Subject: Air-driven rehabilitation glove for home use

Hello,

We sell aids to people recovering from a stroke. Many go home with a left hand that they can't open or close. We want an air-driven glove, with a small pump unit for the table, that does this for them. We expect to sell 20,000 kits a year. It is a home product bought with the patient's own money, so cost matters a great deal.

The glove should bend the finger joints through 60° at the knuckle, 80° at the middle joint and 40° at the end joint, and the thumb through 45° and 60°. At its quickest it should close in 5 s. It must open the hand too. A helper must be able to leave out any finger. Patients practise with a ball, a cup or a sponge of up to 100 g, so the palm must stay free. Nothing hard may lie on the skin. Finger girths are about 50 mm for the little finger, 60 mm for the others and 65 mm for the thumb.

If the power fails, the hand must be let go within a second. If the control fails, the force must stay bounded.

The glove may weigh 250 g without its hose, and the hand should reach 0.8 m from the unit. The unit may measure 180 x 160 x 75 mm without the hose, and its top must wipe clean. It runs from our USB adapter, 5 V and 2 A, through a type C lead. A sensing glove for the healthy hand will follow; it plugs in with a 3.5 mm jack.

Everything ships in one parcel of at most 400 x 320 x 100 mm and 1.5 kg, with a 75 mm spiked ball and the adapter (36 x 44 x 23 mm plus pins). It should look tidy when opened.

Regards

**Design reasoning**

**What the hand and the adapter allow**

A limp finger needs little force, but it needs it in both directions. The worst load is 100 g on one fingertip. That is 1 N at 90 mm from the thumb's base (0.09 Nm), at 76 mm from the middle finger's knuckle (0.075 Nm), and at 40 mm from its middle joint (0.04 Nm). The adapter gives 10 W for everything.

**Decisions**

1. **One bellows along the back of each digit.** Pressure lengthens it, the cloth beneath lengthens far less, and the finger curls. Vacuum shortens it, and the finger opens. A bladder in the palm could only open the hand, and would fill the space that the ball needs.

2. **Bellows 19.5 mm across, with the axis 14.5 mm above the cloth.** The folds' mean radius, 7.2 mm in the middle of the wall, gives about 160 mm². At 80 kPa that is 12.8 N; at 15.5 mm above the middle of the cloth it makes 0.2 Nm. A 16 mm bellows with folds as deep has about 92 mm² and an arm of 13.75 mm, so it makes only 0.1 Nm. Much wider ones would collide, since the little and ring fingers lie only 22 mm apart.

3. **The wall in every fold.** A fold has two flanks of 4.8 mm and two lands of 0.4 mm, 10.4 mm in all. The little finger's middle joint asks most: (15.5 + 24.25 x 1.40) / 5 = 9.9 mm a fold at 80°, if the cloth doesn't stretch. Stretching costs moment. I estimate that 0.14 Nm is left at the knuckle in the fist and 0.04 Nm at the middle joint.

4. **A blown polyolefin elastomer, 75 Shore A, 0.65 mm thick.** It is a very low density polyethylene, so it can be blown in one piece with a closed end and heat-fused into a polyethylene inlet cap over 11 mm. Silicone flexes as well, but it doesn't melt and could be neither blown nor fused this way. At 90 kPa the hoop stress at a crest is 0.09 x 9.1 / 0.65 = 1.3 MPa.

5. **Snap collars set the joints.** Each bellows has a plain length between groups of folds. A nylon collar holds it there in a polypropylene seat that is sewn on through four holes. The folds between collars bend over the wearer's joints. All seams of the stalls are finished before any bellows goes on.

6. **Cloth carries the force into the hand.** One 2 mm neoprene blank wraps the hand and leaves the palm open; a cuff closes it under the wrist. Sleeves hold the last two phalanges, with inside girths of 52 mm (little finger), 62 to 64 mm and 69 mm (thumb). Three padded straps hook on to the back of the hand and draw the middle and index stalls on to the fingers.

7. **One hose and five hand-turned stopcocks.** Five 8 x 5 mm tubes would weigh about 180 g a metre, against some 45 g for one 8.5 x 5 mm hose. Solenoid valves on the digits would overload the adapter: with four digits shut off, 4 x 0.3 A on top of 1.9 A makes 3.1 A. A quarter turn of a 29 mm handle costs no current and shows which finger is off. The port is a slot of 3.4 x 1.6 mm, so it shuts early in the turn, at 31°, before two neighbouring handles can meet. A finger that is shut off would keep its air, so from 25° on a groove down the plug's taper joins its bellows to the room, past the spring. Between 25° and 31° the whole glove loses air, until the turn is finished. A distributor under a cover on the back of the hand feeds all five.

8. **One pump, reversed by two valves.** A diaphragm pump (4 L/min, 1.4 A) has a three-port valve on its outlet and another on its inlet. One on closes the hand, the other on opens it, and both off hold it. With one valve (0.3 A), the vent valve (0.1 A) and the board (0.1 A) this takes 1.9 A. Before the hand closes, the controller opens the vent valve until the sensor reads the room's pressure, so that room air refills the bellows and the pump needn't.

9. **Two independent ways out for the air.** The vent valve is open whenever it has no power. A relief valve opens at 90 kPa and limits the moment about the cloth to 0.09 x 160 x 15.5 = 223 N mm, which the program rounds up to 0.23 Nm. Each has its own branch and its own mouth to the room, so neither can block the other. The pressure sensor reads the same line.

10. **A flat unit with a closed top.** Two ABS shells, 160 x 132 mm in plan, meet at the height of the pump, valves and sockets, so the openings lie half in each. The top is one sheet of smoked acrylic, 1.5 mm thick, without an opening. Sprung electrodes sense the fingers through it, and the lamps and display shine through. Slots under the motor and in the rear wall let air pass.

11. **A hose plug that comes off with a pinch.** It seals with an O-ring and swivels on a round bead. Its two hooks open when their tails are squeezed.

**How each family is made at 20,000 a year**

- Collars (520,000 a year), seats, caps, stopcocks, manifold, shells, clamps, socket and plug: injection moulded, with draft, and with no parting line across the tapers of the stopcocks or the bore of the air socket.
- Bellows: blown straight, in four moulds; ring and index finger share one.
- Cloth, hook tape, foam pads and tag: die cut. Sleeves: heat-set over a pad.
- Panel: engraved and cut by laser. Boards: etched and reflowed. Springs: coiled. The pump's foam sleeve: sawn from tube.
- Tray: vacuum formed from flocked polystyrene. Carton: one creased blank, folded without glue.
- Bought: edge binding, display, connectors, pump, valves, sensor, fittings, tubes, hose, ferrules, screws, washers, O-ring, feet, ball, adapter and lead.

**Order of assembly and service**

1. Sew the seats on while the backs of the stalls lie flat, then the sleeves; sew stalls and cuff to the hand panel, and each strap to its stall.
2. Fuse each bellows into its cap and test it for leaks.
3. Weld the distributor, push on feed tubes and hose, and close the manifold round it with two screws. Screw the stopcocks together, and push them and the branch tubes on.
4. Lay the bellows in their seats, snap on the collars, push the branch tubes on to the inlet caps and sew on the manifold.
5. Connect the air circuit outside the unit. Lay the port board and then the circuit in the lower shell, and screw down board, clamp and three straps.
6. Tape the panel into the upper shell, screw the main board under it and plug in its leads. They lie in loops, so the lid lifts 70 mm before the keyed plugs must be pulled.
7. Drive four screws from below and cover them with the feet. Service starts by peeling these off.

**Check against the brief**

- Joint ranges: not shown. The folds are long enough while the cloth stretches by no more than 2.5 mm at a joint, but the little finger's middle joint, 8 mm under the cloth, asks for 8 x 0.733 = 5.9 mm from 38° to 80° unless the cloth slips, and the other fingers' middle joints fall short too. All four need more folds; this and the moment left in the fist are to be tested.
- Opening the hand: the pump's 50 kPa of vacuum gives 0.05 x 160 x 15.5 = 124 N mm, or 0.12 Nm, and in the fist the stretched folds add up to 0.2 - 0.04 = 0.16 Nm. On the flat hand the squeezed folds leave only 0.09 Nm. Whether this opens a clenched hand is to be tested; if not, the pump needs a deeper vacuum.
- Closing in 5 s: to be tested. About 170 cm³ must reach 80 kPa. If the 4 L/min pump fades evenly to nothing at 100 kPa, this takes 170 / 67 x ln 5 = 4.1 s from the vented state, but 170 / 67 x ln (1.5 / 0.2) = 5.1 s straight after 50 kPa of vacuum. So the glove is vented first: 170 x 0.5 = 85 cm³ of room air comes in through the 1.5 mm vent, for which I estimate 0.6 s, and 0.6 + 4.1 = 4.7 s. A 3.5 L/min pump would need 0.6 + 4.7 = 5.3 s. If the glove proves slower, a wider vent can save at most 0.6 s; beyond that it needs a stronger pump, and so a stronger adapter.
- 100 g: the knuckles and the thumb's base have margin. One finger's middle joint has none in the full fist (0.04 against 0.04 Nm). This stays open: more folds must leave more moment there, or the buyer be asked whether fingers may share the object. To be tested.
- Leaving out a finger: met, by one stopcock a digit. Free palm: met, as the wings stop at the wrist. Nothing hard on the skin: met, with 2 mm of cloth under seats and manifold. Girths: met, 52, 62 and 69 mm inside for 50, 60 and 65 mm.
- Letting go within 1 s: I estimate 0.6 s through the 1.5 mm vent, to be tested. A finger whose stopcock is shut would keep its air without the groove in the plug, so a hand could stay gripped. The groove's 0.8 mm² should empty one bellows, of 30 cm³ at most, in 0.6 x 30 / 170 x 1.8 / 0.8 = 0.24 s as the stopcock is shut; this, and whether the plug stays tight with the stopcock open, are to be tested.
- Bounded force: met, 0.23 Nm closing about the cloth (some 0.34 Nm about the wearer's joint on the open hand), by the relief valve, and 0.28 Nm opening, by the pump's own limit and the pull of the folds.
- Glove mass: estimated at 200 g, to be weighed.
- Reach: met, with about 1 m of hose for 0.8 m.
- Unit: met, 160 x 139 x 67 mm over air socket and feet, of 180 x 160 x 75 mm. Wipe-clean top: met, one closed sheet.
- Supply: not shown. 1.9 A of 2 A leaves 5%, but the pump's 1.4 A is scaled up from 1.2 A at 3.5 L/min, so its draw is to be tested, as is the surge as the motor starts. If they are too high, the buyer must be asked for a stronger adapter. Jack: met, 3.5 mm in the front wall.
- Parcel: met in size, 353 x 282 x 82 mm of 400 x 320 x 100 mm. Mass is estimated at 1.05 kg, plus some 0.1 kg of hose and lead.
- Tidy when opened: met, with one pocket for the glove, one for the unit, and one for ball, adapter and lead.
- Cost: not costed. The pieces need quotes, and the buyer must name a target.

**Trade-offs and open points**

- The thumb is rolled 42° to the fingers and meets the side of the index finger, not the fingertips. Whether this holds ball and cup is to be tried; if not, it needs more roll.
- The stiffness and shrinkage of the elastomer need a trial before the moulds are cut.
- A loop of the packed hose stands about 9 mm above the carton's rim, where the lid would press it on to the glove: it must lie lower, or the carton grow to 92 mm.
- The panel passes 20% of the light, and the buzzer is heard only through the slots. Both are to be tried in a bright, noisy room.

design.py (build123d, millimetres) builds the pieces and their assembly, and ends with product, the parts list, where each made piece names the folder of its shop programs. Its other words: bodies: what moves as one, the first standing still; joins: how the copies of a body hold; joints: a tree, each at 0 in the pose drawn; loose: taken away before the rest moves; flexible: thin and springy; stops: copies that meet at the end of a range; springs: their two ends; cables: drawn only; order: each copy with the way it comes from, and how far; show: about six seconds of the product at work; set: formed after fitting; tube: a soft hose that may be pinched shut; slings: cloth or cord fast to two bodies; bends: pressed aside as the other moves; in_place: wound, tied or threaded where it sits; yearly: how many are made in a year; spec: the ratings, loads, sizes and flows of such a product; drives: what moves each axis; tools: tool points with their payload. Part 1 of 3:

FILE: design.py
"""Pneumatic hand rehabilitation glove, left hand, with its pump unit, ball and adapter in their tray."""

import math
from functools import cache

from build123d import *


BASED, WORLD = (Align.CENTER, Align.CENTER, Align.MIN), Location()
RIBS = 10  # steps of a loft round a bend

# ---------------------------------------------------------------- tray and carton
CARD, CREASE_R = 0.7, 1.5  # a crease's radius is taken in the middle of the card
CARTON_X, CARTON_Y, CARTON_H, CARTON_RIM = 279, 343, 82, 5  # inside; height; width of a rolled side wall
CORNER_TAB, EAR, LOCK_TAB, LOCK_PITCH, LOCK_SLOT, CARD_PLAY = 50, 50, 30, 140, 3, 0.25
DUST_FLAP, DUST_RAKE = 45, 60
LID_SLOPE, FLAP_FOLD = 16.5, 35  # as the lid lies open, with its far edge on the table
TRAY_X, TRAY_Y, TRAY_TOP, TRAY_CORNER = 278, 342, CARD + 61.5, 14
TRAY_WALL, TRAY_DRAFT, TRAY_EDGE = 1, 3, 2.5
FLOOR = CARD + TRAY_WALL  # of all pockets
POCKETS = (  # centre x, centre y, length, width, corner
    (0, 86, 256, 147, 15),  # glove
    (-46, -77, 138, 166, 34),  # pump unit
    (83, -76.5, 90, 163, 15),  # ball and adapter
    (-110, -78, 30, 28, 13),  # thumb notch
    (20, -57, 20, 26, 9),  # notch for the air socket
)
STEP_AT, STEP_SIZE, STEP_DEPTH = (25, -77), (50, 133), 4  # the wall between unit and ball is a little lower
POCKET_BLEND, FLOOR_BLEND = 4, 4
TRAY_RIB_R, TRAY_RIB_PITCH, TRAY_RIB_DRAFT, TRAY_RIB_DROP = 4, 42, 6, 3  # in the walls of the glove's pocket

# ---------------------------------------------------------------- glove
GLOVE = Pos(0, 94, FLOOR + 49.5) * Rot(0, -6, 0) * Rot(6, 0, 0)  # back of the hand, beside the middle finger's first collar
NEOPRENE, FABRIC, LINING, PADDING = 2, 2, 1.5, 3
BINDING_T, BINDING_DEPTH, BINDING_STEP = 0.5, 5.5, 2.5  # fold-over tape, 14 wide
THREAD_D, ZIGZAG, PIPING_D, STITCH_HOLE_D = 0.4, 1.5, 2.4, 1.4
# One blank wraps the hand: the back, its two slopes, and two wings that meet under the wrist and leave the palm open
ULNAR_Y, ULNAR_ROLL, THENAR_Y, THENAR_ROLL = 19, 18, -37, 42
ULNAR = Pos(0, ULNAR_Y, -NEOPRENE / 2) * Rot(-ULNAR_ROLL, 0, 0) * Pos(0, 0, NEOPRENE / 2)
THENAR = Pos(0, THENAR_Y, -NEOPRENE / 2) * Rot(THENAR_ROLL, 0, 0) * Pos(0, 0, NEOPRENE / 2)
SIDE_Y, SIDE_FLARE = 155.5, 11  # the hand's outer edge, which widens from the wrist to the knuckles
CUFF_Z = FLOOR + BINDING_T + NEOPRENE / 2
WING_Z = CUFF_Z + NEOPRENE + FABRIC
HAND_RADII, CUFF_R = (18, 9, 20, 8, 10), 12.5
WRIST_X, WING_X, WING_FRONT, WING_ENDS = -117, -111, -62, (80, 75)
HAND_OUTLINE = [  # face (0 outer wing, 1 outer edge, 2 and 4 slopes, 3 back, 5 thumb's wing), x and y in that face, corner radius
    (0, WING_ENDS[0], WING_X, 8), (1, -117, -22, 80), (3, WRIST_X, 12, 80), (3, WRIST_X, -30, 80), (5, WING_ENDS[1], WING_X, 8), (5, WING_ENDS[1], WING_FRONT, 16),
    (4, -22, -36, 40), (4, 4, -26, 6), (4, 6, -6, 8), (3, 30, -33, 6), (3, 33, 4, 40), (2, 24, 20, 40), (2, 18, 42, 5), (2, -2, 42, 20), (1, -48, -14, 60),
    (0, WING_ENDS[0], WING_FRONT, 16)]
CUFF_X, CUFF_WIDTH, CUFF_ROOT, CUFF_SKEW, CUFF_LENGTH = -94, 32, 5, 2, 124
TAPE_LENGTH, TAPE_WIDTH, TAPE_AT = 20, 20, 94  # hook tape that closes the cuff on the outer wing
BOUND = {"Hand panel": (13, 6, 8), "Cuff": (0, 3, 0)}  # the corners between which an edge is bound, and the steps left bare after the first

AXIS_H = 14.5  # bellows axis over the panel
PLAIN = 9  # plain length of the bellows at each collar
CREST_R, NECK_R, FOLD_LAND, KNOB_R, KNOB_LENGTH, FOLD_PITCH = 9.75, 6.5, 0.4, 8.5, 4.5, 4.2
ROOT_R, INLET_R = 5.25, 5.25
FOLD_WALL = 0.65
COLLAR_R, COLLAR_WIDTH = 9.7, 8.6
COLLAR_PLAY = 0.2  # round the bellows, which a collar holds by the folds on its two sides
SEAT_LENGTH, SEAT_WIDTH, SEAT_T, SEAT_H, CRADLE_H, TAB_WIDTH = 13, 20.4, 1.4, 5.5, 11, 12
TONGUE_Y, TONGUE_WIDTH, TONGUE_PLAY, TONGUE_BARB, CATCH_Z, OVERTRAVEL = 7.8, 5.2, 0.1, 0.7, 2.2, 0.3
SEAT_WELL, SEAT_STITCHES = 10.8, (3, 6)
ROOT_WIDTH, ROOT_REACH, TIP_REACH = 18, 8, 15
CAP_R, CAP_LENGTH, CAP_WALL = 7.3, 4.6, 1.4  # inlet cap
NECK_PLAY = 0.05  # round the inlet neck
CUTS = {  # of a stall and its bellows, for each group of folds from the wrist on: its length on the panel, its bend as it lies, and its folds
    "Little": [(14.5, 0, 4), (24, 3, 5), (15.5, 38, 5), (10, 24, 3)],
    "Finger": [(17, 0, 4), (24.5, 2, 5), (14, 29, 5), (9.5, 22, 4)],  # ring and index finger
    "Middle": [(16.5, 0, 4), (23.5, 4, 5), (21.5, 16, 6), (12, 12, 4)],
    "Thumb": [(23, 0, 5), (24, 0, 5), (18, 5, 4), (10, 24, 4), (9.5, 22, 3)],
}
STALLS = {"Little": (20, 14), "Finger": (23, 17), "Middle": (24, 17), "Thumb": (26, 18)}  # width, and depth of the sleeve
TIP_SEAM = 3  # a digit's panel meets its tip under this collar
DIGITS = {  # side of the hand, x, y and splay of the first collar; its cut
    "little": (ULNAR, -7.5, 33, 1.5, "Little"),
    "ring": (ULNAR, -4, 11, 1.5, "Finger"),
    "middle": (Pos(), 4, 4, -0.5, "Middle"),
    "index": (Pos(), 2, -23, -3, "Finger"),
    "thumb": (THENAR, -31, -15, -8.5, "Thumb"),
}
# Name, range, degrees a second, the groups of folds over the joint (the hinge's first), and how far into that group the hinge lies
FINGER_JOINTS = (("knuckle", 60, 12, (1, 0), 0.3), ("middle joint", 80, 16, (2,), 0.5), ("end joint", 40, 8, (3,), 0.5))
THUMB_JOINTS = (("base", 45, 9, (1, 0, 2), 0.3), ("end joint", 60, 12, (3, 4), 0.5))
PHALANGES = {"knuckle": "proximal", "base": "proximal", "middle joint": "middle", "end joint": "distal"}
# A padded strap hooks on to the back of the hand, lies slack over the gap between two bellows, and is caught in the side seam of a stall, which it draws on to the finger
RISE, RISE_R = (-23, 56), 7  # x and slope at which the middle finger's two straps leave the hand
STRAPS = {  # its digit and side; its rise; height, pitch and roll of its tongue at the stall's edge; x and slope of its fall; radii of the three bends
    "Ring strap": ("middle", 1, RISE, (18.5, 2, 18), (74, 62), (RISE_R, 12, 14)),
    "Middle strap": ("middle", -1, RISE, (22.5, 3, 27), (83, 65), (RISE_R, 10, 14)),
    "Thumb strap": ("index", -1, (6, 30), (11, 3, 0), (62, 50), (8, 12, 10)),
}
STRAP_OUTLINES = {  # face (0 root, 1 rise, 2 tongue, 3 fall), x and y in that face, corner radius
    "Ring strap": [(0, -39, 4.5, 5), (1, 8, 4.5, 25), (2, -4, -1.5, 15), (2, 50, -1.5, 60), (3, -4, 0, 30), (3, 12, 0, 1), (3, 12, 5, 3), (3, -8, 9, 60),
                   (2, 40, 17, 50), (2, 8, 19, 40), (1, 12, 21, 60), (0, -39, 19, 8)],
    "Middle strap": [(0, -38.5, -20, 6), (1, 12, -20, 40), (2, 2, -13, 30), (2, 58, -13, 60), (3, -9, -8.5, 40), (3, 15, -8, 5), (3, 15, 0, 1), (3, -4, 0, 30),
                     (2, 50, 1, 80), (2, -4, 2.5, 20), (1, 10, -4.5, 25), (0, -38.5, -4.5, 5)],
    "Thumb strap": [(0, -30, -25, 10), (0, 2, -28, 60), (2, 24, -20.5, 60), (3, 2, -19, 12), (3, 15, -6, 4), (3, 15, 0, 1), (3, -8, 0, 10), (2, 40, -0.5, 60),
                    (0, -6, -12, 6), (0, -12, -2, 6), (0, -30, -2, 6)],
}
PIPED = {"Ring strap": (7, 9), "Middle strap": (2, 4), "Thumb strap": (10, 4)}  # between these corners
HOOK_LENGTH, HOOK_WIDTH, HOOK_X = 22, 12, -36.5
THUMB_HOOK = [(0, -20, 2), (29, -23, 2), (29, -13, 2), (16, -13, 2), (12, -4.5, 2), (0, -4.5, 2)]
PATCHES = {"Ring strap": ("Hook patch", HOOK_X, 12), "Middle strap": ("Hook patch", HOOK_X, -12), "Thumb strap": ("Thumb patch", -25, 0)}

# ---------------------------------------------------------------- manifold, stopcocks and tubes
MANIFOLD_AT = (-86, 13.5)
MANIFOLD = GLOVE * Pos(*MANIFOLD_AT)
SHIELD = [(-24, 38.5, 6), (-1.5, 45.5, 16), (20.5, 39, 9), (25, 0, 30)]  # half of the plan: x, y, corner
PORT_Z, MANIFOLD_TOP, BADGE_DEPTH = 15, 24, 0.3
WALL, LIP_T, LIP_H, LIP_PLAY = 2.2, 1, 2, 0.15  # of all shells
MANIFOLD_SCREWS = [(-6, -11), (-6, 11)]
HEM, HEM_T, HEM_STITCHES = 4, 1.4, 36  # a flange round the base, by which it is sewn on
MANIFOLD_BOSS_Z = 12
CHAMBER_X, CHAMBER_WIDTH, CHAMBER_LENGTH, CHAMBER_DEPTH, CHAMBER_WALL = 6.5, 12, 72, 10, 1.6
OUTLET_PITCH, REAR_PORT_Y = 21, 24.5
REAR_SWING = 6  # hose and thumb tube start to turn inside the rear wall
TUBE_D, TUBE_BORE, HOSE_D = 8, 5, 8.5
BARB_D, BARB_LENGTH, BARB_BORE = 5.6, 6.5, 3  # for 5 mm bore tube
HOSE_BARB_D, HOSE_BARB_BORE = 6, 3.6  # for 5 mm bore hose
FERRULE_D, FERRULE_LENGTH, FERRULE_AT = 9.3, 5, 1
BARREL_R, BARREL_TOP, BARREL_FOOT = 6.1, 7.5, -9.5
HUB_R, HUB_H, HOLLOW_R, WING_SPAN, WING_WIDTH, WING_BLEND = 6.2, 5.5, 3.3, 29, 4.8, 3
PLUG_FLOAT = 1  # by which the taper may seat higher or lower; the gap under the handle
HUB_Z = BARREL_TOP + PLUG_FLOAT
CONE_R, CONE_TAPER, CONE_END, STEM_R = 3.2, 6, -4.2, 2.5
COCK_PORT, PORT_DRAFT = (3.4, 1.6), 0.55  # a slot along the plug
COCK_VENT = (-72.5, 65)  # middle and span of the groove that lets the air out of a bellows that is shut off
LUG_R, LUG_ANGLE, LUG_SPAN, LUG_H, COCK_TURN = 5.05, 45, 30, 3.8, 90
COCK_SPRING_D, COCK_SPRING_WIRE, COCK_SPRING_FREE, COCK_SPRING_FITTED = 7, 0.6, 8.8, 4.8  # 7 N
WASHER = (7, 3.2, 0.5)  # ISO 7089 M3
STEM_END = CONE_END - COCK_SPRING_FITTED
COCKS = {  # place on the glove, then splay, climb and lean; no tube is bent under a radius of 15
    "little": (-50, 48.6, 11.4, 14, -13.5, 4.5),
    "ring": (-47.4, 27.4, 14.1, 12.5, -4.5, 2),
    "middle": (-46.5, 2.6, 15.6, -2, 2, -17.5),
    "index": (-46.5, -20, 15.6, -7, 2, -4),
    "thumb": (-74.5, -65, 8, 16, -10, 14),
}
TAG = GLOVE * Pos(-107.5, -65, 16) * Rot(0, 0, -32) * Rot(0, 15, 0)
THUMB_LOOP, THUMB_STRAIGHTS = GLOVE * Pos(-118.5, -30, 16) * Rot(0, 0, -101), (11.5, 6.5)
TAG_D, TAG_WIDTH, TAG_REACH, TAG_FILM, TAG_WRAP = 19.5, 11, 32, 0.3, 300

# ---------------------------------------------------------------- pump unit; its front faces +x
FOOT_D, FOOT_H = 12, 3
UNIT = Pos(-46, -77, FLOOR + FOOT_H)
UNIT_X, UNIT_Y, UNIT_CORNER, UNIT_EDGE = 132, 160, 32, 5
UNIT_H, SEAM, LOWER_DRAFT, UPPER_DRAFT = 64, 22, 4, 1.5
RIM, PANEL_T, PANEL_PLAY, PAN_T = 8, 1.5, 0.2, 2
KEY_X, KEY_PITCH, KEY_D, POWER_KEY_D, LINE_WIDTH, LINE_DEPTH = 29, 21, 15, 17, 0.9, 0.3
KEYS = [(KEY_X, k * KEY_PITCH) for k in range(-2, 3)]
LEVEL_X, LEVEL_R, LEVEL_STEP, LEVEL_TICK = 7, 70, 5.5, 4.5
LEVELS = [Pos(LEVEL_X - LEVEL_R, 0) * Rot(0, 0, k * LEVEL_STEP) * Pos(LEVEL_R, 0) for k in range(-4, 5)]
DISPLAY_X, DISPLAY_SIZE, DIGIT_PITCH = -20, (19, 50.3, 8), 12.7  # it sits on the board, 0.5 under the panel
SPRING_D, SPRING_WIRE, SPRING_FREE = 12, 0.5, 11
SHELL_SCREWS = [(x, y) for x in (-47, 47) for y in (-61, 61)]
WELL_TOP = 46
BOSS_D, PILOT_D, CLEAR_D = 6, 2.3, 3.2  # for 2.9 mm screws
SMALL_BOSS_D, SMALL_PILOT_D, SMALL_CLEAR_D = 5, 1.7, 2.5  # for 2.2 mm screws
BOARD_T = 1.6
MAIN_BOARD_X, MAIN_BOARD_SIZE, MAIN_BOARD_Z = 2, (80, 110), 52.4
MAIN_BOARD_SCREWS = [(x, y) for x in (-33, 37) for y in (-50, 50)]
PORT_BOARD_AT, PORT_BOARD_SIZE, PORT_BOARD_Z = (50, -20), (26.4, 56), 18.8
PORT_BOARD_SCREWS = [(42, -43), (42, -11)]
USB_AT, USB_SHELL, USB_MOUTH = (60.7, -37), (6.8, 8.94, 3.26), (8.34, 2.56)  # USB type C
JACK_AT, JACK_AXIS, JACK_PEGS, JACK_PEG_D = (57.2, -18), 2.5, (-2.2, 4.8), 1.5  # 3.5 mm jack of the mirror glove
HEADERS = {"pump": (-18, -48), "valve A": (2, 48), "valve B": (-4, -48), "vent": (4, -48), "supply": (14, -48)}  # JST PH, under the main board
LOADS = ("pump", "valve A", "valve B", "vent")
PORT_HEADER, PIN_PITCH, HEADER_H, PLUG_H, CONTACT_GRIP, LOOP_Z = (42, -27), 2, 6, 8, 0.04, 40
PUMP_AT, PUMP_D, PUMP_HEAD, MOTOR_D, MOTOR_LENGTH, NOZZLE_Y = (-34, 8), 27, 29, 24.4, 31, 5.5
NOZZLE_D, NOZZLE_BORE, NOZZLE_LENGTH, LINK_D, LINK_BORE, LINK_LENGTH = 4.2, 2.4, 6, 6, 3, 14
SLEEVE_Y, SLEEVE_BORE, SLEEVE_T, SLEEVE_LENGTH = -11.5, 26.6, 3, 18  # round the cool head, so that the motor lies bare
PAD_LENGTH, PAD_T, FOAM_LEFT = 14, 2, 0.68  # foam is squeezed to this share
CLAMP_T, CLAMP_WIDTH, CLAMP_SPAN, STRAP_WIDTH, STRAP_SPAN, RIB_T = 2, 12, 43, 8, 28, 1.4
PUMP_STOP_Z, PUMP_PLAY = 12.5, 0.5
SLOT_WIDTH, SLOT_PITCH, SLOT_LENGTH, FLOOR_SLOTS, WALL_SLOTS = 2, 5, 16, 5, 9
TEE_AT, TEE_ARM, SENSOR_TUBE_LEAN = (10, 20), 3.5, 15
RELIEF_D, RELIEF_LENGTH, RELIEF_MOUTH = 9, 10, 3
VALVE_SIZE, VALVE_HEAD, VALVE_SEAT, VALVE_TAG, MOTOR_TAG = (30, 15, 13), 10, 20, 5, 8
VENT_AT, VENT_LENGTH, VENT_HEAD, VENT_BORE = (15, -56), 20, 5, 1.5
SENSOR_AT, SENSOR_SIZE, SENSOR_PORT, SENSOR_BORE = (44, 0), (7, 7, 3.5), 3, 1  # XGZP6859A
SENSOR_TUBE_BORE = 2.5  # narrower than the other tubes, so that it grips the sensor's port
SOCKET_BORE, SOCKET_DEPTH, SOCKET_NECK, SOCKET_FLANGE, FLANGE_T = 7.9, 13, 11.5, 15.5, 2
SOCKET_NOSE, BEAD_R, BEAD_T = 4.8, 6.5, 1.8
ORING_BORE, ORING_CORD, ORING_X, PLUG_R, PLUG_REACH = 5.5, 1.5, -7, 3.9, 6
ARM_ROOT, ARM_T, ARM_WIDTH, ARM_PLAY, YOKE_T, CATCH, CATCH_IN, CATCH_OUT = 11, 1.8, 6, 0.2, 1.2, 0.6, 25, 85
CATCH_PLAY = 0.3  # by which the plug's hooks pass the socket's bead before its flange lands
TAIL_LENGTH, TAIL_FLARE, TAIL_TRAVEL, STOP_T, YOKE_FOOT, PLUG_BACK = 10, 1.2, 1, 2, 2, 9.8

# ---------------------------------------------------------------- ball, adapter and lead
BALL_AT, BALL_R, CORE_R, SPIKE_R, SPIKE_TIP, SPIKE_RINGS = (82.5, -34), 37.5, 29.5, 3.4, 1, 11
SPIKE_STEP = 180 / SPIKE_RINGS
ADAPTER_AT, ADAPTER_SIZE = (73, -114), (36, 44, 23)
USB_A_AT, USB_C_AT = (96, -142), (102, -83)
PLUG_AT, PLUG_LIES, PLUG_HEADING, PLUG_TILT = (62, 122), 8.68, -110, 2.6  # the hose's plug lies under the fingers


# ================================================================ places
def point(place, x=0, y=0, z=0):
    return tuple((place * Pos(x, y, z)).position)


def way(place, x=1, y=0, z=0):
    return tuple(Vector(point(place, x, y, z)) - place.position)


def stride(length, bend, share=1):
    """A share of the way along a run that bends down by so many degrees."""
    if not bend:
        return Pos(length * share, 0, 0)
    radius = length / math.radians(bend)
    return Pos(0, 0, -radius) * Rot(0, bend * share, 0) * Pos(0, 0, radius)


def into_group(group, share):
    """From a collar to a share of the way through the folds that follow it."""
    return Pos(PLAIN / 2, 0, 0) * stride(*group[:2], share)


def cut_of(digit):
    return DIGITS[digit][4]


def joints_of(digit):
    return THUMB_JOINTS if digit == "thumb" else FINGER_JOINTS


def root_of(digit):
    side, x, y, splay, _ = DIGITS[digit]
    return GLOVE * side * Pos(x, y, 0) * Rot(0, 0, splay)


def chain(first, groups):
    """The collars before, between and after the groups of folds: on top of the panel, x toward the tip."""
    places = [first]
    for group in groups:
        places.append(places[-1] * into_group(group, 1) * Pos(PLAIN / 2, 0, 0))
    return places


@cache
def collars_of(digit):
    return chain(root_of(digit) * Pos(0, 0, FABRIC), CUTS[cut_of(digit)])


UNDER, ALONG_X, UPSIDE_DOWN = Pos(0, 0, -FABRIC), Rot(0, 90, 0), Rot(180, 0, 0)


def rolled_to(crease, reach):
    """How the part of a blank moves that lies so far into a crease. A crease is the line where it starts (x across it), its length, and its bend."""
    start, length, bend = crease
    return start * stride(length, bend, reach / length) * Pos(-reach, 0, 0) * start.inverse()


def pattern_on(faces, radii, corners, thickness):
    """A blank that lies flat in the first of these faces, and runs on through the others; each corner of its outline is given in one of them."""
    creases, flats, heading = [], [faces[0]], Vector(way(faces[0]))
    for face, following, radius in zip(map(Plane, faces), map(Plane, faces[1:]), radii):
        corner = face.intersect(following)
        across = corner.direction.cross(face.z_dir)
        across *= math.copysign(1, across.dot(heading))
        bend = math.atan2(following.z_dir.dot(across), following.z_dir.dot(face.z_dir))
        start = Plane(corner.position - across * radius * math.tan(abs(bend) / 2), across, face.z_dir).location
        creases.append((flats[-1].inverse() * start, radius * abs(bend), math.degrees(bend)))
        flats.append(flats[-1] * rolled_to(creases[-1], creases[-1][1]))
        heading = Vector(way(start * Rot(0, math.degrees(bend), 0)))
    return [(*point(flats[k].inverse() * faces[k], x, y)[:2], radius) for k, x, y, radius in corners], creases, thickness


def on_sheet(name, u, v):
    """Where a point of a blank lies once the blank is curved."""
    here = WORLD
    for crease in PATTERNS[name][1]:
        reach = point(crease[0].inverse(), u, v)[0]
        here *= rolled_to(crease, min(max(reach, 0), crease[1]))
        if reach < crease[1]:
            break
    return here * Pos(u, v)


def ribbon(length, width, start=0, end=0):
    """Outline of a strip of even width, with a corner radius at each end."""
    return [(0, -width / 2, start), (length, -width / 2, end), (length, width / 2, end), (0, width / 2, start)]


def patch(length, width, thickness):
    return ribbon(length, width, 1.5, 1.5), [], thickness


# The faces of hand panel and cuff, in the middle of the cloth, each with z outward
BELOW, MIDDLE = Rot(180, 0, -90), Pos(0, 0, -NEOPRENE / 2)
HAND_FACES = [Pos(0, 0, WING_Z) * BELOW, Pos(0, SIDE_Y, 0) * Rot(0, 0, SIDE_FLARE) * Rot(-90, 0, 0), GLOVE * ULNAR * MIDDLE, GLOVE * MIDDLE, GLOVE * THENAR * MIDDLE,
              Pos(0, 0, WING_Z) * BELOW]
CUFF_FACES = [GLOVE * THENAR * Pos(CUFF_X, -CUFF_ROOT, BINDING_T + NEOPRENE / 2) * Rot(0, 0, -90 - CUFF_SKEW), Pos(0, 0, CUFF_Z) * BELOW]


def strap_faces(name):
    """Its root on the hook patch, its rise, its tongue, and its fall beside the stall."""
    digit, side, (start, rise), (height, pitch, roll), (end, fall), _ = STRAPS[name]
    root, edge = root_of(digit) * Pos(0, 0, FABRIC + PADDING / 2), side * STALLS[cut_of(digit)][0] / 2
    return [root, root * Pos(start, 0) * Rot(0, -rise, 0), root_of(digit) * Pos(0, edge, height) * Rot(0, pitch, 0) * Rot(side * roll, 0, 0), root * Pos(end, edge) * Rot(0, fall, 0)]


def patch_place(name):
    return strap_faces(name)[0] * Pos(*PATCHES[name][1:], -(PADDING + FABRIC) / 2)


def hook_pattern():
    """It follows its strap round the first bend; as the glove is packed, only its end has caught."""
    x, slope = RISE
    start = x - RISE_R * math.tan(math.radians(slope / 2)) - HOOK_X
    return ribbon(HOOK_LENGTH, HOOK_WIDTH, 1.5, 1.5), [(Pos(start, 0), (RISE_R + (PADDING + FABRIC) / 2) * math.radians(slope), -slope)], FABRIC


def tag_pattern():
    radius, wrap = TAG_D / 2, (TUBE_D + TAG_FILM) / 2 * math.radians(TAG_WRAP)
    corner = radius / math.cos(math.radians(22.5))
    disc = [(radius + corner * math.cos(math.radians(a)), corner * math.sin(math.radians(a)), radius - 0.3) for a in (67.5, 112.5, 157.5, 202.5, 247.5, 292.5)]
    neck = radius + corner * math.cos(math.radians(67.5)) + radius - TAG_WIDTH / 2
    tab = [(neck, -TAG_WIDTH / 2, 1), (TAG_REACH + wrap, -TAG_WIDTH / 2, 0), (TAG_REACH + wrap, TAG_WIDTH / 2, 0), (neck, TAG_WIDTH / 2, 1)]
    return disc + tab, [(Pos(TAG_REACH, 0), wrap, TAG_WRAP)], TAG_FILM


def backs_of(cut):
    """The cloth on the back of a digit: its first and last collar, and how far it reaches past each."""
    return {f"{cut} panel": (0, TIP_SEAM, ROOT_REACH, 0), f"{cut} tip": (TIP_SEAM, len(CUTS[cut]), 0, TIP_REACH)}


def back_pattern(cut, first, last, before, after):
    """Stretch fabric, cut for the half-closed hand: it gathers as the finger straightens, and gives as much in the fist."""
    width, waist, creases, done = STALLS[cut][0], ROOT_REACH + 2 * PLAIN, [], before
    for gap, bend, _ in CUTS[cut][first:last]:
        length = gap - FABRIC / 2 * math.radians(bend)
        creases += [(Pos(done + PLAIN / 2, 0), length, bend)] if bend else []
        done += length + PLAIN
    outline = ribbon(done + after, width, 0, width / 2 - 0.2 if after else 0)
    if before:  # the root narrows, so that neighbours lie side by side
        outline = [(0, -ROOT_WIDTH / 2, 4), (waist, -width / 2, 20), *outline[1:3], (waist, width / 2, 20), (0, ROOT_WIDTH / 2, 4)]
    return outline, creases, FABRIC


@cache
def fittings_of(digit):
    """The pieces of a digit: name, the collar that each goes with, and place."""
    collars, cut = collars_of(digit), cut_of(digit)
    middle = len(collars) - (1 if digit == "thumb" else 2)
    return [*((name, k, place) for k, place in enumerate(collars) for name in ("Collar seat", "Collar")),
            (f"{cut} bellows", middle, collars[0] * Pos(0, 0, AXIS_H)), ("Inlet cap", 0, collars[0] * Pos(-PLAIN / 2, 0, AXIS_H)),
            *((name, last if first else 2, collars[first] * Pos(-before, 0, -FABRIC / 2)) for name, (first, last, before, _) in backs_of(cut).items()),
            (f"{cut} sleeve", middle, collars[-1] * UNDER * UPSIDE_DOWN)]


def places_of(name):
    return {(digit, k): place for digit in DIGITS for piece, k, place in fittings_of(digit) if piece == name}


def laid_out(name, piece):
    return [place * piece for place in places_of(name).values()]


PATTERNS = {  # flat outline (along, across, corner radius), creases and thickness
    "Hand panel": pattern_on(HAND_FACES, HAND_RADII, HAND_OUTLINE, NEOPRENE),
    "Cuff": pattern_on(CUFF_FACES, [CUFF_R], [(0, *corner) for corner in ribbon(CUFF_LENGTH, CUFF_WIDTH, 0, 12)], NEOPRENE),
    "Cuff tape": patch(TAPE_LENGTH, TAPE_WIDTH, FABRIC),
    "Hook patch": hook_pattern(),
    "Thumb patch": (THUMB_HOOK, [], FABRIC),
    "Valve pad": patch(PAD_LENGTH, STRAP_WIDTH, PAD_T),
    "Direction tag": tag_pattern(),
    **{name: pattern_on(strap_faces(name), STRAPS[name][-1], STRAP_OUTLINES[name], PADDING) for name in STRAPS},
    **{name: back_pattern(cut, *span) for cut in CUTS for name, span in backs_of(cut).items()},
}


def cock_of(digit):
    x, y, z, splay, climb, lean = COCKS[digit]
    return GLOVE * Pos(x, y, z) * Rot(0, 0, splay) * Rot(0, -climb, 0) * Rot(lean, 0, 0)


CHAMBER = MANIFOLD * Pos(CHAMBER_X, 0, PORT_Z)
OUTLETS = {digit: Pos(CHAMBER_WIDTH / 2, (1.5 - k) * OUTLET_PITCH) for k, digit in enumerate(list(DIGITS)[:4])}
OUTLETS["thumb"] = Pos(-CHAMBER_WIDTH / 2, -REAR_PORT_Y) * Rot(0, 0, 180)
HOSE_PORT = Pos(-CHAMBER_WIDTH / 2, REAR_PORT_Y) * Rot(0, 0, 180)


def feed_stations(digit):
    """Straight lengths of the tube from the distributor to a stopcock: where each starts."""
    last = (cock_of(digit) * Pos(-BARREL_R - BARB_LENGTH, 0, 0), BARB_LENGTH)
    if digit != "thumb":
        return [(CHAMBER * OUTLETS[digit], BARB_LENGTH), last]
    return [*zip((CHAMBER * OUTLETS[digit], THUMB_LOOP), THUMB_STRAIGHTS), (TAG * Pos(-TAG_WIDTH / 2, 0, 0), TAG_WIDTH), last]


def branch_stations(digit):
    inlet = collars_of(digit)[0] * Pos(-PLAIN / 2 - CAP_LENGTH - BARB_LENGTH, 0, AXIS_H)
    return [(cock_of(digit) * Pos(BARREL_R, 0, 0), BARB_LENGTH), (inlet, BARB_LENGTH)]


PUMP = UNIT * Pos(*PUMP_AT, SEAM) * Rot(0, 0, 90)  # face of the valve head, nozzles along +x
TEE = UNIT * Pos(*TEE_AT, SEAM)
VALVE_REACH = TEE_ARM + LINK_LENGTH
VALVES = [TEE * Rot(0, 0, 90) * Pos(VALVE_REACH, 0, 0), TEE * Rot(0, 0, -90) * Pos(VALVE_REACH, 0, 0) * Rot(180, 0, 0)]  # A, B
FITTING_PITCH = 2 * TEE_ARM + LINK_LENGTH
CROSS = TEE * Pos(FITTING_PITCH, 0, 0)  # ahead to the glove, right to the vent valve, left to the relief valve's tee
RELIEF_TEE = CROSS * Pos(0, FITTING_PITCH, 0)  # ahead to the relief valve, left to the sensor
RELIEF = RELIEF_TEE * Pos(VALVE_REACH, 0, 0)
VENT = UNIT * Pos(*VENT_AT, SEAM) * Rot(0, 0, 180)
VALVE_SEATS = [*(Pos(TEE_AT[0], TEE_AT[1] + side * (VALVE_REACH + VALVE_SEAT)) for side in (1, -1)), Pos(VENT_AT[0] - VENT_LENGTH / 2, VENT_AT[1]) * Rot(0, 0, 90)]
MOUTH_X = UNIT_X / 2 + FLANGE_T + SOCKET_NOSE
SOCKET = UNIT * Pos(MOUTH_X, TEE_AT[1], SEAM)
SOCKET_LENGTH = MOUTH_X - TEE_AT[0] - 3 * TEE_ARM - 2 * LINK_LENGTH
LINKS = [fitting * Rot(0, 0, turn) * Pos(TEE_ARM, 0, 0) for fitting, turn in ((TEE, 90), (TEE, -90), (TEE, 0), (CROSS, 0), (CROSS, 90), (RELIEF_TEE, 0))]
HOSE_PLUG = Pos(*PLUG_AT, FLOOR + PLUG_LIES) * Rot(0, 0, PLUG_HEADING) * Rot(0, -PLUG_TILT, 0)
PLUG_BARB = Pos(PLUG_REACH, 0, 0) * Rot(0, 0, 90) * Pos(PLUG_R + 2, 0, 0)
HOSE_ENDS = [CHAMBER * HOSE_PORT, HOSE_PLUG * PLUG_BARB]
CLAMP_SCREWS = [(PUMP_AT[0] + side * CLAMP_SPAN / 2, SLEEVE_Y) for side in (-1, 1)]
STRAP_SCREWS = [point(seat, side * STRAP_SPAN / 2)[:2] for seat in VALVE_SEATS for side in (-1, 1)]
MOTOR_Y = PUMP_AT[1] - PUMP_HEAD - MOTOR_LENGTH / 2
CRADLE_R = PUMP_D / 2 + SLEEVE_T * FOAM_LEFT
STRAP_H = VALVE_SIZE[2] / 2 + PAD_T * FOAM_LEFT
PORT_TOP = PORT_BOARD_Z + BOARD_T
MAIN_TOP = MAIN_BOARD_Z + BOARD_T
PAN_TOP = UNIT_H - PANEL_T
USB_AXIS = UNIT * Pos(USB_AT[0] + USB_SHELL[0] / 2, USB_AT[1], PORT_TOP + USB_SHELL[2] / 2)
SENSOR = UNIT * Pos(*SENSOR_AT, PORT_TOP)
SOCKETS = {**{name: UNIT * Pos(*at, MAIN_BOARD_Z) * UPSIDE_DOWN for name, at in HEADERS.items()},
           "ports": UNIT * Pos(*PORT_HEADER, PORT_TOP) * Rot(0, 0, 90)}
BALL_STAND = (BALL_R - SPIKE_TIP) * math.cos(math.radians(SPIKE_STEP / 2)) + SPIKE_TIP
ADAPTER = Pos(*ADAPTER_AT, FLOOR)
USB_A, USB_C = Pos(*USB_A_AT, FLOOR + 3.5), Pos(*USB_C_AT, FLOOR + 3) * Rot(0, 0, 180)


def pump_tube_stations(valve):
    """From the pump's outlet to the side port of valve A, or from its inlet to that of valve B."""
    spout = PUMP * Pos(0, NOZZLE_Y * (1 - 2 * valve), 0)
    port = VALVES[valve] * Pos(VALVE_HEAD / 2, VALVE_SIZE[1] / 2 + NOZZLE_LENGTH, 0) * Rot(0, 0, -90)
    if valve == 0:
        return [(spout, NOZZLE_LENGTH + 12), (port * Pos(-16, 0, 0), NOZZLE_LENGTH + 16)]
    return [(spout, NOZZLE_LENGTH), (spout * Pos(NOZZLE_LENGTH + 8, -8, 0) * Rot(0, 0, -90), 0.5),
            (spout * Pos(NOZZLE_LENGTH, -16.5, 0) * Rot(0, 0, 180), 7.5), (port, NOZZLE_LENGTH)]


def vent_tube_stations():
    """From the cross round a right-angled bend to the vent valve."""
    return [(CROSS * Rot(0, 0, -90) * Pos(TEE_ARM, 0, 0), 62.5), (VENT * Pos(-NOZZLE_LENGTH, 0, 0), NOZZLE_LENGTH)]


def sensor_tube_stations():
    """Up from the relief valve's tee in a half circle that leans away from the valve strap, back over it, and down on to the sensor."""
    spout = RELIEF_TEE * Rot(0, 0, 90) * Pos(TEE_ARM, 0, 0) * Rot(SENSOR_TUBE_LEAN, 0, 0)
    return [(spout, NOZZLE_LENGTH), (spout * Pos(NOZZLE_LENGTH + 10, 0, 10) * Rot(0, -90, 0), 0.5), (spout * Pos(NOZZLE_LENGTH, 0, 20.5) * Rot(0, 180, 0), 6 + FITTING_PITCH),
            (SENSOR * Pos(0, 0, SENSOR_SIZE[2] + NOZZLE_LENGTH) * ALONG_X, NOZZLE_LENGTH)]


# ================================================================ fabric and film
def flat_pattern(outline):
    with BuildSketch() as sketch:
        Polygon(*(corner[:2] for corner in outline), align=None)
        for u, v, radius in outline:
            if radius:
                fillet(sketch.vertices().sort_by_distance((u, v, 0))[0], radius)
    return sketch.face()


def run_of(section, start, length, bend):
    """A section that is drawn along a straight run, or turned round a bent one."""
    if not bend:
        return Solid.extrude(start * section, way(start, length))
    return Solid.revolve(start * section, abs(bend), Axis(point(start, 0, 0, -length / math.radians(bend)), way(start, 0, bend, 0)))


def span_of(blank, line):
    """From where to where the y axis of a place crosses a blank."""
    ends = [(line.inverse() * Pos(*vertex)).position.Y for vertex in (blank & line * Line((0, -999), (0, 999))).vertices()]
    return min(ends), max(ends)


def make_sheet(name):
    """A die-cut blank as it is curved in the product; the origin lies in the middle of its thickness."""
    outline, creases, thickness = PATTERNS[name]
    rest, here = flat_pattern(outline), WORLD
    ahead = Rectangle(999, 1999, align=(Align.MIN, Align.CENTER)).face()
    spans, flats = [], []
    for crease in creases:
        start, length, bend = crease
        flats.append((here, rest - start * ahead))
        spans.append((here * start, length, bend, [span_of(rest, start * Pos(length * k / RIBS, 0)) for k in range(RIBS + 1)]))
        rest, here = rest & start * Pos(length, 0) * ahead, here * rolled_to(crease, length)
    with BuildPart() as sheet:
        for place, flat in [*flats, (here, rest)]:
            if flat:
                extrude((place * Pos(0, 0, -thickness / 2) * flat).faces(), thickness, dir=way(place, 0, 0, 1))
        for place, length, bend, ends in spans:
            ribs = [Face(Wire.make_polygon([(0, low, -thickness / 2), (0, high, -thickness / 2), (0, high, thickness / 2), (0, low, thickness / 2)])) for low, high in ends]
            if all(math.dist(pair, ends[0]) < 1e-6 for pair in ends):
                add(run_of(ribs[0], place, length, bend))
            else:
                loft([place * stride(length, bend, k / RIBS) * face for k, face in enumerate(ribs)])
    return sheet.part


def edge_stations(name, ends, step, inward):
    """Places beside the edge of a curved blank, anticlockwise between two corners of its outline; x runs along the edge, and y into the cloth."""
    outline = PATTERNS[name][0]
    edge = flat_pattern(outline).outer_wire()
    first, last = (edge.param_at_point(edge.closest_points(Vector(outline[k][:2]))[0]) for k in ends)
    share = (last - first) % 1 or 1
    count = round(share * edge.length / step)
    flat = [Plane(edge @ at, edge % at, (0, 0, 1)).location * Pos(0, inward) for at in ((first + share * k / count) % 1 for k in range(count + 1))]
    return [on_sheet(name, *point(place)[:2]) * Pos(-place.position) * place for place in flat]


def make_binding(name):
    """Tape folded over the edge of a blank, and sewn through."""
    half, reach = PATTERNS[name][2] / 2, BINDING_DEPTH / 2
    side = [(0, -reach - BINDING_T, half + BINDING_T), (0, reach, half + BINDING_T), (0, reach, half), (0, -reach, half)]
    section = Face(Wire.make_polygon(side + [(x, y, -z) for x, y, z in reversed(side)]))
    with BuildPart() as binding:
        loft([place * section for place in edge_stations(name, BOUND[name][:2], BINDING_STEP, reach)[BOUND[name][2]:]])
    return binding.part


def sleeve_runs(cut):
    """The rim of a sleeve, back from the centre of its round end over the last two groups of folds: the start, length and bend of each run."""
    nose = TIP_REACH - STALLS[cut][0] / 2
    runs, here = [], Pos(nose, 0, 0) * Rot(0, 0, 180)
    (last, last_bend, _), (before, bend_before, _) = CUTS[cut][:-3:-1]
    for gap, bend in ((nose + PLAIN / 2, 0), (last, last_bend), (PLAIN, 0), (before, bend_before), (PLAIN, 0)):
        runs.append((here, gap - FABRIC * math.radians(bend), -bend))
        here *= stride(*runs[-1][1:])
    return [*runs, (here, TIP_REACH, 0)]


def finger_pad(cut, inset=0, sunk=0):
    """The underside of a digit, turned up; the origin lies under its last collar."""
    width, depth = STALLS[cut]
    radius, runs = width / 2 - inset, sleeve_runs(cut)
    with BuildSketch(Plane.YZ) as section:
        with BuildLine():
            arch = CenterArc((0, depth - width / 2), radius, 0, 180)
            Polyline(arch @ 1, (-radius, -sunk), (radius, -sunk), arch @ 0)
        make_face()
    whole = section.sketch.face()
    half = whole.split(Plane.XZ)
    with BuildPart() as pad:
        revolve(runs[0][0] * half, Axis(runs[0][0].position, (0, 0, -1)), 180)
        for run in runs:
            add(run_of(whole, *run))
    return pad.part


def make_sleeve(cut):
    """A seamless pocket for the last two phalanges, with its mouth scooped on the palm side."""
    width, depth = STALLS[cut]
    mouth = sleeve_runs(cut)[-1][0]
    with BuildPart() as sleeve:
        add(finger_pad(cut))
        add(finger_pad(cut, LINING), mode=Mode.SUBTRACT)
        split(bisect_by=Plane.YZ.offset(mouth.position.X))
        split(bisect_by=Plane.XY.offset(point(mouth, 0, 0, depth - LINING)[2]), keep=Keep.BOTTOM)
    return sleeve.part


# ================================================================ actuators
INLET_X = CAP_WALL + 1 - CAP_LENGTH - PLAIN / 2  # mouth of the bellows, from its first collar


def fold_rings(length, bend, folds, hollow):
    """Circles of a run of folds, up to its last root: share of the way, radius, shift along the axis and lift. A flank keeps its length, so the folds flatten as they open."""
    high, middle, low = ((length + height * math.radians(bend)) / (2 * folds) - FOLD_LAND for height in (AXIS_H + CREST_R, AXIS_H + CREST_R / 2, AXIS_H - CREST_R))
    depth = math.sqrt((CREST_R - ROOT_R) ** 2 + (FOLD_PITCH / 2 - FOLD_LAND) ** 2 - middle ** 2)
    crest, root = ((CREST_R + ROOT_R + side * depth) / 2 for side in (1, -1))
    # How far the inside of a crest lies under its outside, above the axis and below it
    above, below = ((FOLD_WALL * math.hypot(run, depth) - FOLD_LAND / 2 * depth) / run for run in (high, low))
    beside = FOLD_LAND / 2 + FOLD_WALL * (math.hypot(middle, depth) - middle) / depth  # half the width of a root's inside
    rings = []
    for k in range(1, 2 * folds + 1):
        share = k / (2 * folds)
        if not hollow:
            rings += [(share, crest if k % 2 else root, side * FOLD_LAND / 2, 0) for side in (-1, 1)]
        elif k % 2:
            rings.append((share, crest - (above + below) / 2, 0, (below - above) / 2))
        else:
            rings += [(share, root - FOLD_WALL, side * beside, 0) for side in (-1, 1)]
    return rings


def bellows_skin(groups, hollow=False):
    """The solid within a bellows' outside, or within its inside; the origin lies on its axis, in the first collar."""
    wall = FOLD_WALL if hollow else 0
    collars = chain(Pos(0, 0, -AXIS_H), groups)
    last, end = (Pos(INLET_X - wall, 0, 0), INLET_R - wall), collars[-1] * Pos(PLAIN / 2, 0, AXIS_H)
    with BuildPart() as skin:
        for collar, following, group in zip(collars, collars[1:], groups):
            stations = [*fold_rings(*group, hollow)[:-2], (1, NECK_R - wall, -wall / 2, 0)]
            rings = [last, (collar * Pos((PLAIN + wall) / 2, 0, AXIS_H), last[1]),
                     *((collar * into_group(group, share) * Pos(shift, 0, AXIS_H + lift), radius) for share, radius, shift, lift in stations)]
            last = (end * Pos(wall, 0, 0) if following is collars[-1] else following * Pos(0, 0, AXIS_H), NECK_R - wall)
            add(Solid.make_loft([Wire.make_circle(radius, Plane(place * ALONG_X)) for place, radius in (*rings, last)], ruled=True))
        add(end * knob(wall))
    return skin.part


def knob(wall):
    """The closed end of a bellows; under vacuum it bears on the last collar."""
    with BuildPart() as part:
        with BuildSketch() as section:
            Polygon((-1, 0), (KNOB_LENGTH - wall, 0), (KNOB_LENGTH - wall, KNOB_R - wall), (1 + wall, KNOB_R - wall), (wall, NECK_R - wall), (-1, ROOT_R - wall), align=None)
            fillet(section.vertices().sort_by_distance((KNOB_LENGTH, KNOB_R, 0))[0], 2.5 - wall)
        revolve(axis=Axis.X)
    return part.part

def as_blown(groups):
    """Straight, and as long as its axis is in the half-closed hand, in which the vented glove rests."""
    return [(length + AXIS_H * math.radians(bend), 0, folds) for length, bend, folds in groups]


def make_bellows(groups):
    """One soft piece from inlet to tip. It is blown straight, and is drawn as its collars bend it on the packed glove; it takes no set there, and springs straight when freed."""
    with BuildPart() as bellows:
        add(bellows_skin(groups))
        add(bellows_skin(groups, hollow=True), mode=Mode.SUBTRACT)
    return bellows.part


def tongue_rooms(inner, z0, z1):
    """The room of a collar's two tongues, open to the sides; it narrows from z0 to z1."""
    with BuildPart() as rooms:
        with BuildSketch(Plane.XY.offset(z0)):
            with GridLocations(0, SEAT_WIDTH / 2 + 1 + inner, 1, 2):
                Rectangle(TONGUE_WIDTH + 3 * TONGUE_PLAY, SEAT_WIDTH / 2 + 1 - inner)
        extrude(amount=z1 - z0, taper=0.6)
    return rooms.part


def catch_notches():
    return tongue_rooms(TONGUE_Y - TONGUE_BARB - 2 * TONGUE_PLAY, 0, CATCH_Z)


def make_collar_seat():
    """An open box on two tabs: its end walls cradle the bellows, and it is sewn on like a button, through four holes in its floor."""
    bore_r = NECK_R + COLLAR_PLAY
    with BuildPart() as seat:
        with BuildSketch():
            RectangleRounded(SEAT_LENGTH, TAB_WIDTH, 2)
        extrude(amount=SEAT_T)
        with BuildSketch():
            RectangleRounded(COLLAR_WIDTH, SEAT_WIDTH, 1)
        extrude(amount=SEAT_H, taper=0.6)
        with BuildSketch(Plane.XY.offset(SEAT_H)):
            RectangleRounded(COLLAR_WIDTH - 0.2, 2 * bore_r - 0.3, 0.5)
        extrude(amount=CRADLE_H - SEAT_H, taper=0.6)
        with BuildSketch(Plane.XY.offset(SEAT_T)):
            RectangleRounded(COLLAR_WIDTH - 2 * SEAT_T - 0.4, SEAT_WELL, 1)
        extrude(amount=CRADLE_H, taper=-0.6, mode=Mode.SUBTRACT)
        with GridLocations(*SEAT_STITCHES, 2, 2):
            Cylinder(STITCH_HOLE_D / 2, SEAT_T, align=BASED, mode=Mode.SUBTRACT)
        add([Pos(0, 0, AXIS_H) * bore(2 * NECK_R, -PLAIN / 2, PLAIN / 2), tongue_rooms(TONGUE_Y - TONGUE_PLAY - 0.05, SEAT_H, 0), catch_notches()], mode=Mode.SUBTRACT)
    return seat.part


def make_collar():
    """A hoop over a plain length of the bellows; it spreads as a whole, with a strain of 0.5%, until its two hooks pass the seat's catches."""
    bore_r, hook, hook_z, foot = NECK_R + COLLAR_PLAY, TONGUE_Y - TONGUE_BARB, CATCH_Z - OVERTRAVEL, 0.2
    with BuildPart() as collar:
        with BuildSketch(Plane.YZ):
            with BuildLine():
                outside, inside = (CenterArc((0, AXIS_H), radius, 0, 180) for radius in (COLLAR_R, bore_r))
                for side, end in ((1, 0), (-1, 1)):
                    Polyline(outside @ end, (side * COLLAR_R, SEAT_H), (side * (bore_r + 0.6), SEAT_H), (side * bore_r, SEAT_H + 0.6), inside @ end)
            make_face()
        extrude(amount=COLLAR_WIDTH / 2, both=True, taper=0.55)
        with BuildSketch(Plane.YZ):
            Polygon((TONGUE_Y + TONGUE_PLAY, foot), (COLLAR_R - 0.1, foot), (COLLAR_R - 0.1, SEAT_H + 1), (TONGUE_Y, SEAT_H + 1), (TONGUE_Y, hook_z), (hook, hook_z), (hook, hook_z - 0.3), align=None)
            mirror(about=Plane.YZ)
        extrude(amount=TONGUE_WIDTH / 2, both=True, taper=0.55)
    return collar.part


def barb(d=BARB_D, length=BARB_LENGTH, sunk=1.5):
    """A hose barb along +x from its root, sunk into the wall that carries it."""
    with BuildPart() as part:
        with BuildSketch():
            Polygon((-sunk, 0), (length, 0), (length, d / 2 - 0.3), (length - 2.5, d / 2), (length - 3, d / 2 - 0.2), (-sunk, d / 2 - 0.2), align=None)
        revolve(axis=Axis.X)
    return part.part


def bore(d, start, end):
    return Solid.make_cylinder(d / 2, end - start, Plane.YZ.offset(start))


def make_inlet_cap():
    """A socket, heat-fused all round over 11 mm of the neck's moulded outside; its shoulder is the origin, and its sleeve lies in the first collar."""
    socket, floor, end = INLET_R + NECK_PLAY, CAP_WALL - CAP_LENGTH, PLAIN - 0.1
    with BuildPart() as cap:
        with BuildSketch() as section:
            Polygon((-CAP_LENGTH, 0), (floor, 0), (floor, socket - 1), (floor + 1, socket - 0.6), (floor + 1, socket - 0.02), (end - 0.5, socket + 0.09), (end, socket + 0.4),
                    (end, NECK_R), (0, NECK_R), (-0.05, CAP_R + 0.3), (0.15 - CAP_LENGTH, CAP_R), align=None)
            fillet(section.vertices().sort_by_distance((-CAP_LENGTH, CAP_R, 0))[0], 1)
        revolve(axis=Axis.X)
        add(Pos(-CAP_LENGTH, 0, 0) * Rot(0, 0, 180) * barb(sunk=1))
        add(bore(BARB_BORE, -CAP_LENGTH - BARB_LENGTH, 0), mode=Mode.SUBTRACT)
    return cap.part


# ================================================================ stopcocks and tubes
def cone_r(z):
    return CONE_R + z * math.tan(math.radians(CONE_TAPER))


def sectors(radius, middle, span, inner=CONE_R):
    """Two opposite slices of a ring round the plug."""
    with BuildSketch() as one:
        with BuildLine():
            rim = CenterArc((0, 0), radius, middle - span / 2, span)
            Polyline(rim @ 1, (0, 0), rim @ 0)
        make_face()
        Circle(inner, mode=Mode.SUBTRACT)
    return [Rot(0, 0, turn) * one.face() for turn in (0, 180)]


def cock_port(start, end, draft=0):
    with BuildPart() as port:
        with BuildSketch(Plane.YZ.offset(start)):
            SlotOverall(*COCK_PORT, rotation=90)
        extrude(amount=end - start, taper=-draft)
    return port.part


def make_stopcock_body():
    well = COCK_SPRING_D / 2 + 0.3
    with BuildPart() as body:
        with BuildSketch(Plane.XZ):
            Polygon((cone_r(CONE_END), CONE_END), (well, CONE_END), (well + 0.1, BARREL_FOOT), (BARREL_R - 0.15, BARREL_FOOT), (BARREL_R, 0),
                    (BARREL_R - 0.1, BARREL_TOP), (cone_r(BARREL_TOP), BARREL_TOP), align=None)
        revolve(axis=Axis.Z)
        with PolarLocations(BARREL_R, 2):
            add(barb())
            add(cock_port(-BARREL_R, BARB_LENGTH, PORT_DRAFT), mode=Mode.SUBTRACT)
        # The ends of these two pockets stop the plug at open and at shut
        for pocket in sectors(LUG_R + 0.2, LUG_ANGLE + COCK_TURN / 2, COCK_TURN + LUG_SPAN + 1):
            extrude(Pos(0, 0, BARREL_TOP) * pocket, LUG_H, (0, 0, -1), taper=0.6, mode=Mode.SUBTRACT)
    return body.part


def make_stopcock_plug():
    """A spring draws its greased taper into the seat; its narrow port is shut from 31 degrees on, before its wings can meet a neighbour's.
    From 25 degrees on, a groove down the taper joins the bellows to the room, through the spring's well."""
    top, foot = HUB_Z + HUB_H, CONE_END + PLUG_FLOAT / 2
    with BuildPart() as plug:
        with BuildSketch(Plane.XY.offset(HUB_Z)) as handle:
            Circle(HUB_R)
            SlotOverall(WING_SPAN, WING_WIDTH)
            fillet(handle.vertices().filter_by(lambda corner: abs(corner.X) < HUB_R), WING_BLEND)
        extrude(amount=HUB_H)
        draft(plug.faces().sort_by(Axis.Z)[1:-1], Plane.XY.offset(HUB_Z), 2)
        fillet(plug.edges().group_by(Axis.Z)[-1], 0.7)
        with BuildSketch(Plane.XY.offset(top)):
            with GridLocations(WING_SPAN / 2 + HUB_R - 1, 0, 2, 1):
                SlotOverall(WING_SPAN / 2 - HUB_R - 2, 1.2)
        extrude(amount=-0.3, mode=Mode.SUBTRACT)
        with BuildSketch(Plane.XZ):
            Polygon((0, STEM_END), (STEM_R - 0.1, STEM_END), (STEM_R, foot), (cone_r(foot), foot), (cone_r(HUB_Z), HUB_Z), (0, HUB_Z), align=None)
        revolve(axis=Axis.Z)
        for lug in sectors(LUG_R, LUG_ANGLE, LUG_SPAN):
            extrude(Pos(0, 0, HUB_Z) * lug, LUG_H, (0, 0, -1), taper=0.6)
        add([post(2 * HOLLOW_R - 2, top, BARB_BORE, 5), post(SMALL_PILOT_D - 0.12, STEM_END, -COCK_PORT[0] / 2 - 0.8, 0.55), cock_port(-HUB_R, HUB_R)], mode=Mode.SUBTRACT)
        groove = sectors(CONE_R + 1, *COCK_VENT, STEM_R + 0.05)[0]
        extrude(Pos(0, 0, CONE_END) * groove, COCK_PORT[0] / 2 - CONE_END, (0, 0, 1), taper=0.6, mode=Mode.SUBTRACT)
    return plug.part


def make_stopcock_spring():
    return make_ring(COCK_SPRING_D, COCK_SPRING_D - 2 * COCK_SPRING_WIRE, COCK_SPRING_FITTED)


def make_tube(stations, d=TUBE_D, inner=TUBE_BORE):
    """A length of soft tube as it lies; the origin is the start of its first straight."""
    home = stations[0][0].inverse()
    with BuildPart() as tube:
        with BuildLine() as path:
            straights = [Line(point(home * place), point(home * place, length)) for place, length in stations]
            for a, b in zip(straights, straights[1:]):
                pull = (b @ 0 - a @ 1).length / 3 / math.cos(math.radians((a % 1).get_angle(b % 0)) / 4) ** 2
                Bezier(a @ 1, a @ 1 + a % 1 * pull, b @ 0 - b % 0 * pull, b @ 0)
        with BuildSketch(Plane.YZ):
            Circle(d / 2)
            Circle(inner / 2, mode=Mode.SUBTRACT)
        sweep(path=path.wire())
    return tube.part


# ================================================================ manifold
def shield(levels):
    """A solid through the manifold's seven-sided plan at each (inset, z)."""
    half_x, half_y = SHIELD[-1][0], SHIELD[1][1]
    corners = [(x, -y, r) for x, y, r in SHIELD] + SHIELD[-2::-1]
    plans = [Pos(0, 0, z) * flat_pattern([(x * (1 - inset / half_x), y * (1 - inset / half_y), r - inset * 0.7) for x, y, r in corners]) for inset, z in levels]
    return Solid.make_loft([plan.outer_wire() for plan in plans], ruled=True)


def notch(width, length, height=0, swing=0):
    """The room of a round notch along +x, open upward over a height, and drawn out toward +y or -y by a swing."""
    with BuildPart() as room:
        with BuildSketch(Plane.YZ):
            with Locations((swing / 2, 0)):
                SlotOverall(width + abs(swing), width) if swing else Circle(width / 2)
                if height:
                    Rectangle(width + abs(swing), height, align=(Align.CENTER, Align.MIN))
        extrude(amount=length)
    return room.part


def manifold_notches(height=0, reach=22):
    ports = [*((port, TUBE_D, REAR_SWING if digit == "thumb" else 0) for digit, port in OUTLETS.items()), (HOSE_PORT, HOSE_D, REAR_SWING)]
    return [Pos(CHAMBER_X, 0, PORT_Z) * port * Pos(3, 0, 0) * notch(d + 1, reach + 3, height, swing) for port, d, swing in ports]


def post(d, z0, z1, draft=1):
    """A round post or hole that is d across at z1, and grows by its draft toward z0."""
    grown = d / 2 + abs(z1 - z0) * math.tan(math.radians(draft))
    radii = (grown, d / 2) if z0 < z1 else (d / 2, grown)
    return Solid.make_cone(*radii, abs(z1 - z0), Plane.XY.offset(min(z0, z1)))


def rib(length, z0, z1):
    """A rib along x."""
    with BuildPart() as part:
        with BuildSketch(Plane.XY.offset(z0)):
            Rectangle(length, RIB_T + 2 * (z1 - z0) * math.tan(math.radians(0.6)))
        extrude(amount=z1 - z0, taper=0.6)
    return part.part


def hem_stitches():
    line = shield([(-HEM / 2, 0), (-HEM / 2, 1)]).faces().sort_by(Axis.Z)[0].outer_wire()
    return [line @ (k / HEM_STITCHES) for k in range(HEM_STITCHES)]


def make_manifold_base():
    floor = PORT_Z - CHAMBER_DEPTH / 2
    with BuildPart() as base:
        add([shield([(0, 0), (-0.05, BINDING_T), (0.15, PORT_Z)]), shield([(-HEM, BINDING_T), (0.1 - HEM, BINDING_T + HEM_T)])])
        with Locations(*hem_stitches()):
            Cylinder(STITCH_HOLE_D / 2, BINDING_T + HEM_T, align=BASED, mode=Mode.SUBTRACT)
        add(shield([(WALL - LIP_T, PORT_Z), (WALL - LIP_T, PORT_Z + LIP_H)]))
        add(shield([(WALL + 0.3, 2), (WALL, PORT_Z), (WALL, PORT_Z + LIP_H)]), mode=Mode.SUBTRACT)
        add(manifold_notches(LIP_H), mode=Mode.SUBTRACT)
        with Locations((CHAMBER_X, -OUTLET_PITCH + 3), (CHAMBER_X, OUTLET_PITCH - 3)):
            add(rib(CHAMBER_WIDTH + 5, 2, floor + 1.5))
            with Locations((0, 0, floor)):
                Box(CHAMBER_WIDTH + 0.2, 5, 2, align=BASED, mode=Mode.SUBTRACT)
        with Locations(*MANIFOLD_SCREWS):
            add(post(7.4, 2, MANIFOLD_BOSS_Z))
            add(post(4.6, 0, MANIFOLD_BOSS_Z - 1.6), mode=Mode.SUBTRACT)
            Cylinder(SMALL_CLEAR_D / 2, MANIFOLD_BOSS_Z, align=BASED, mode=Mode.SUBTRACT)
    return base.part


def make_manifold_cover():
    ceiling = MANIFOLD_TOP - 2
    with BuildPart() as cover:
        add(shield([(0, PORT_Z), (0.2, PORT_Z + 4), (1.6, ceiling), (4.6, MANIFOLD_TOP)]))
        add(shield([(5.5, MANIFOLD_TOP - BADGE_DEPTH), (5.4, MANIFOLD_TOP)]), mode=Mode.SUBTRACT)
        add(shield([(WALL, PORT_Z), (WALL + 0.15, PORT_Z + 3.6), (WALL + 1, ceiling - 1.4), (5.4, ceiling)]), mode=Mode.SUBTRACT)
        add(shield([(WALL - LIP_T - LIP_PLAY, PORT_Z), (WALL - LIP_T - LIP_PLAY, PORT_Z + LIP_H + 0.2)]), mode=Mode.SUBTRACT)
        add(manifold_notches(), mode=Mode.SUBTRACT)
        with Locations(*MANIFOLD_SCREWS):
            add(post(SMALL_BOSS_D - 0.4, ceiling + 0.5, MANIFOLD_BOSS_Z))
            add(post(SMALL_PILOT_D - 0.16, MANIFOLD_BOSS_Z, ceiling, 0.5), mode=Mode.SUBTRACT)
    return cover.part


def chamber_plan(inset, z):
    with BuildSketch(Plane.XY.offset(z)) as plan:
        RectangleRounded(CHAMBER_WIDTH - 2 * inset, CHAMBER_LENGTH - 2 * inset, 3.2 - inset)
    return plan.sketch
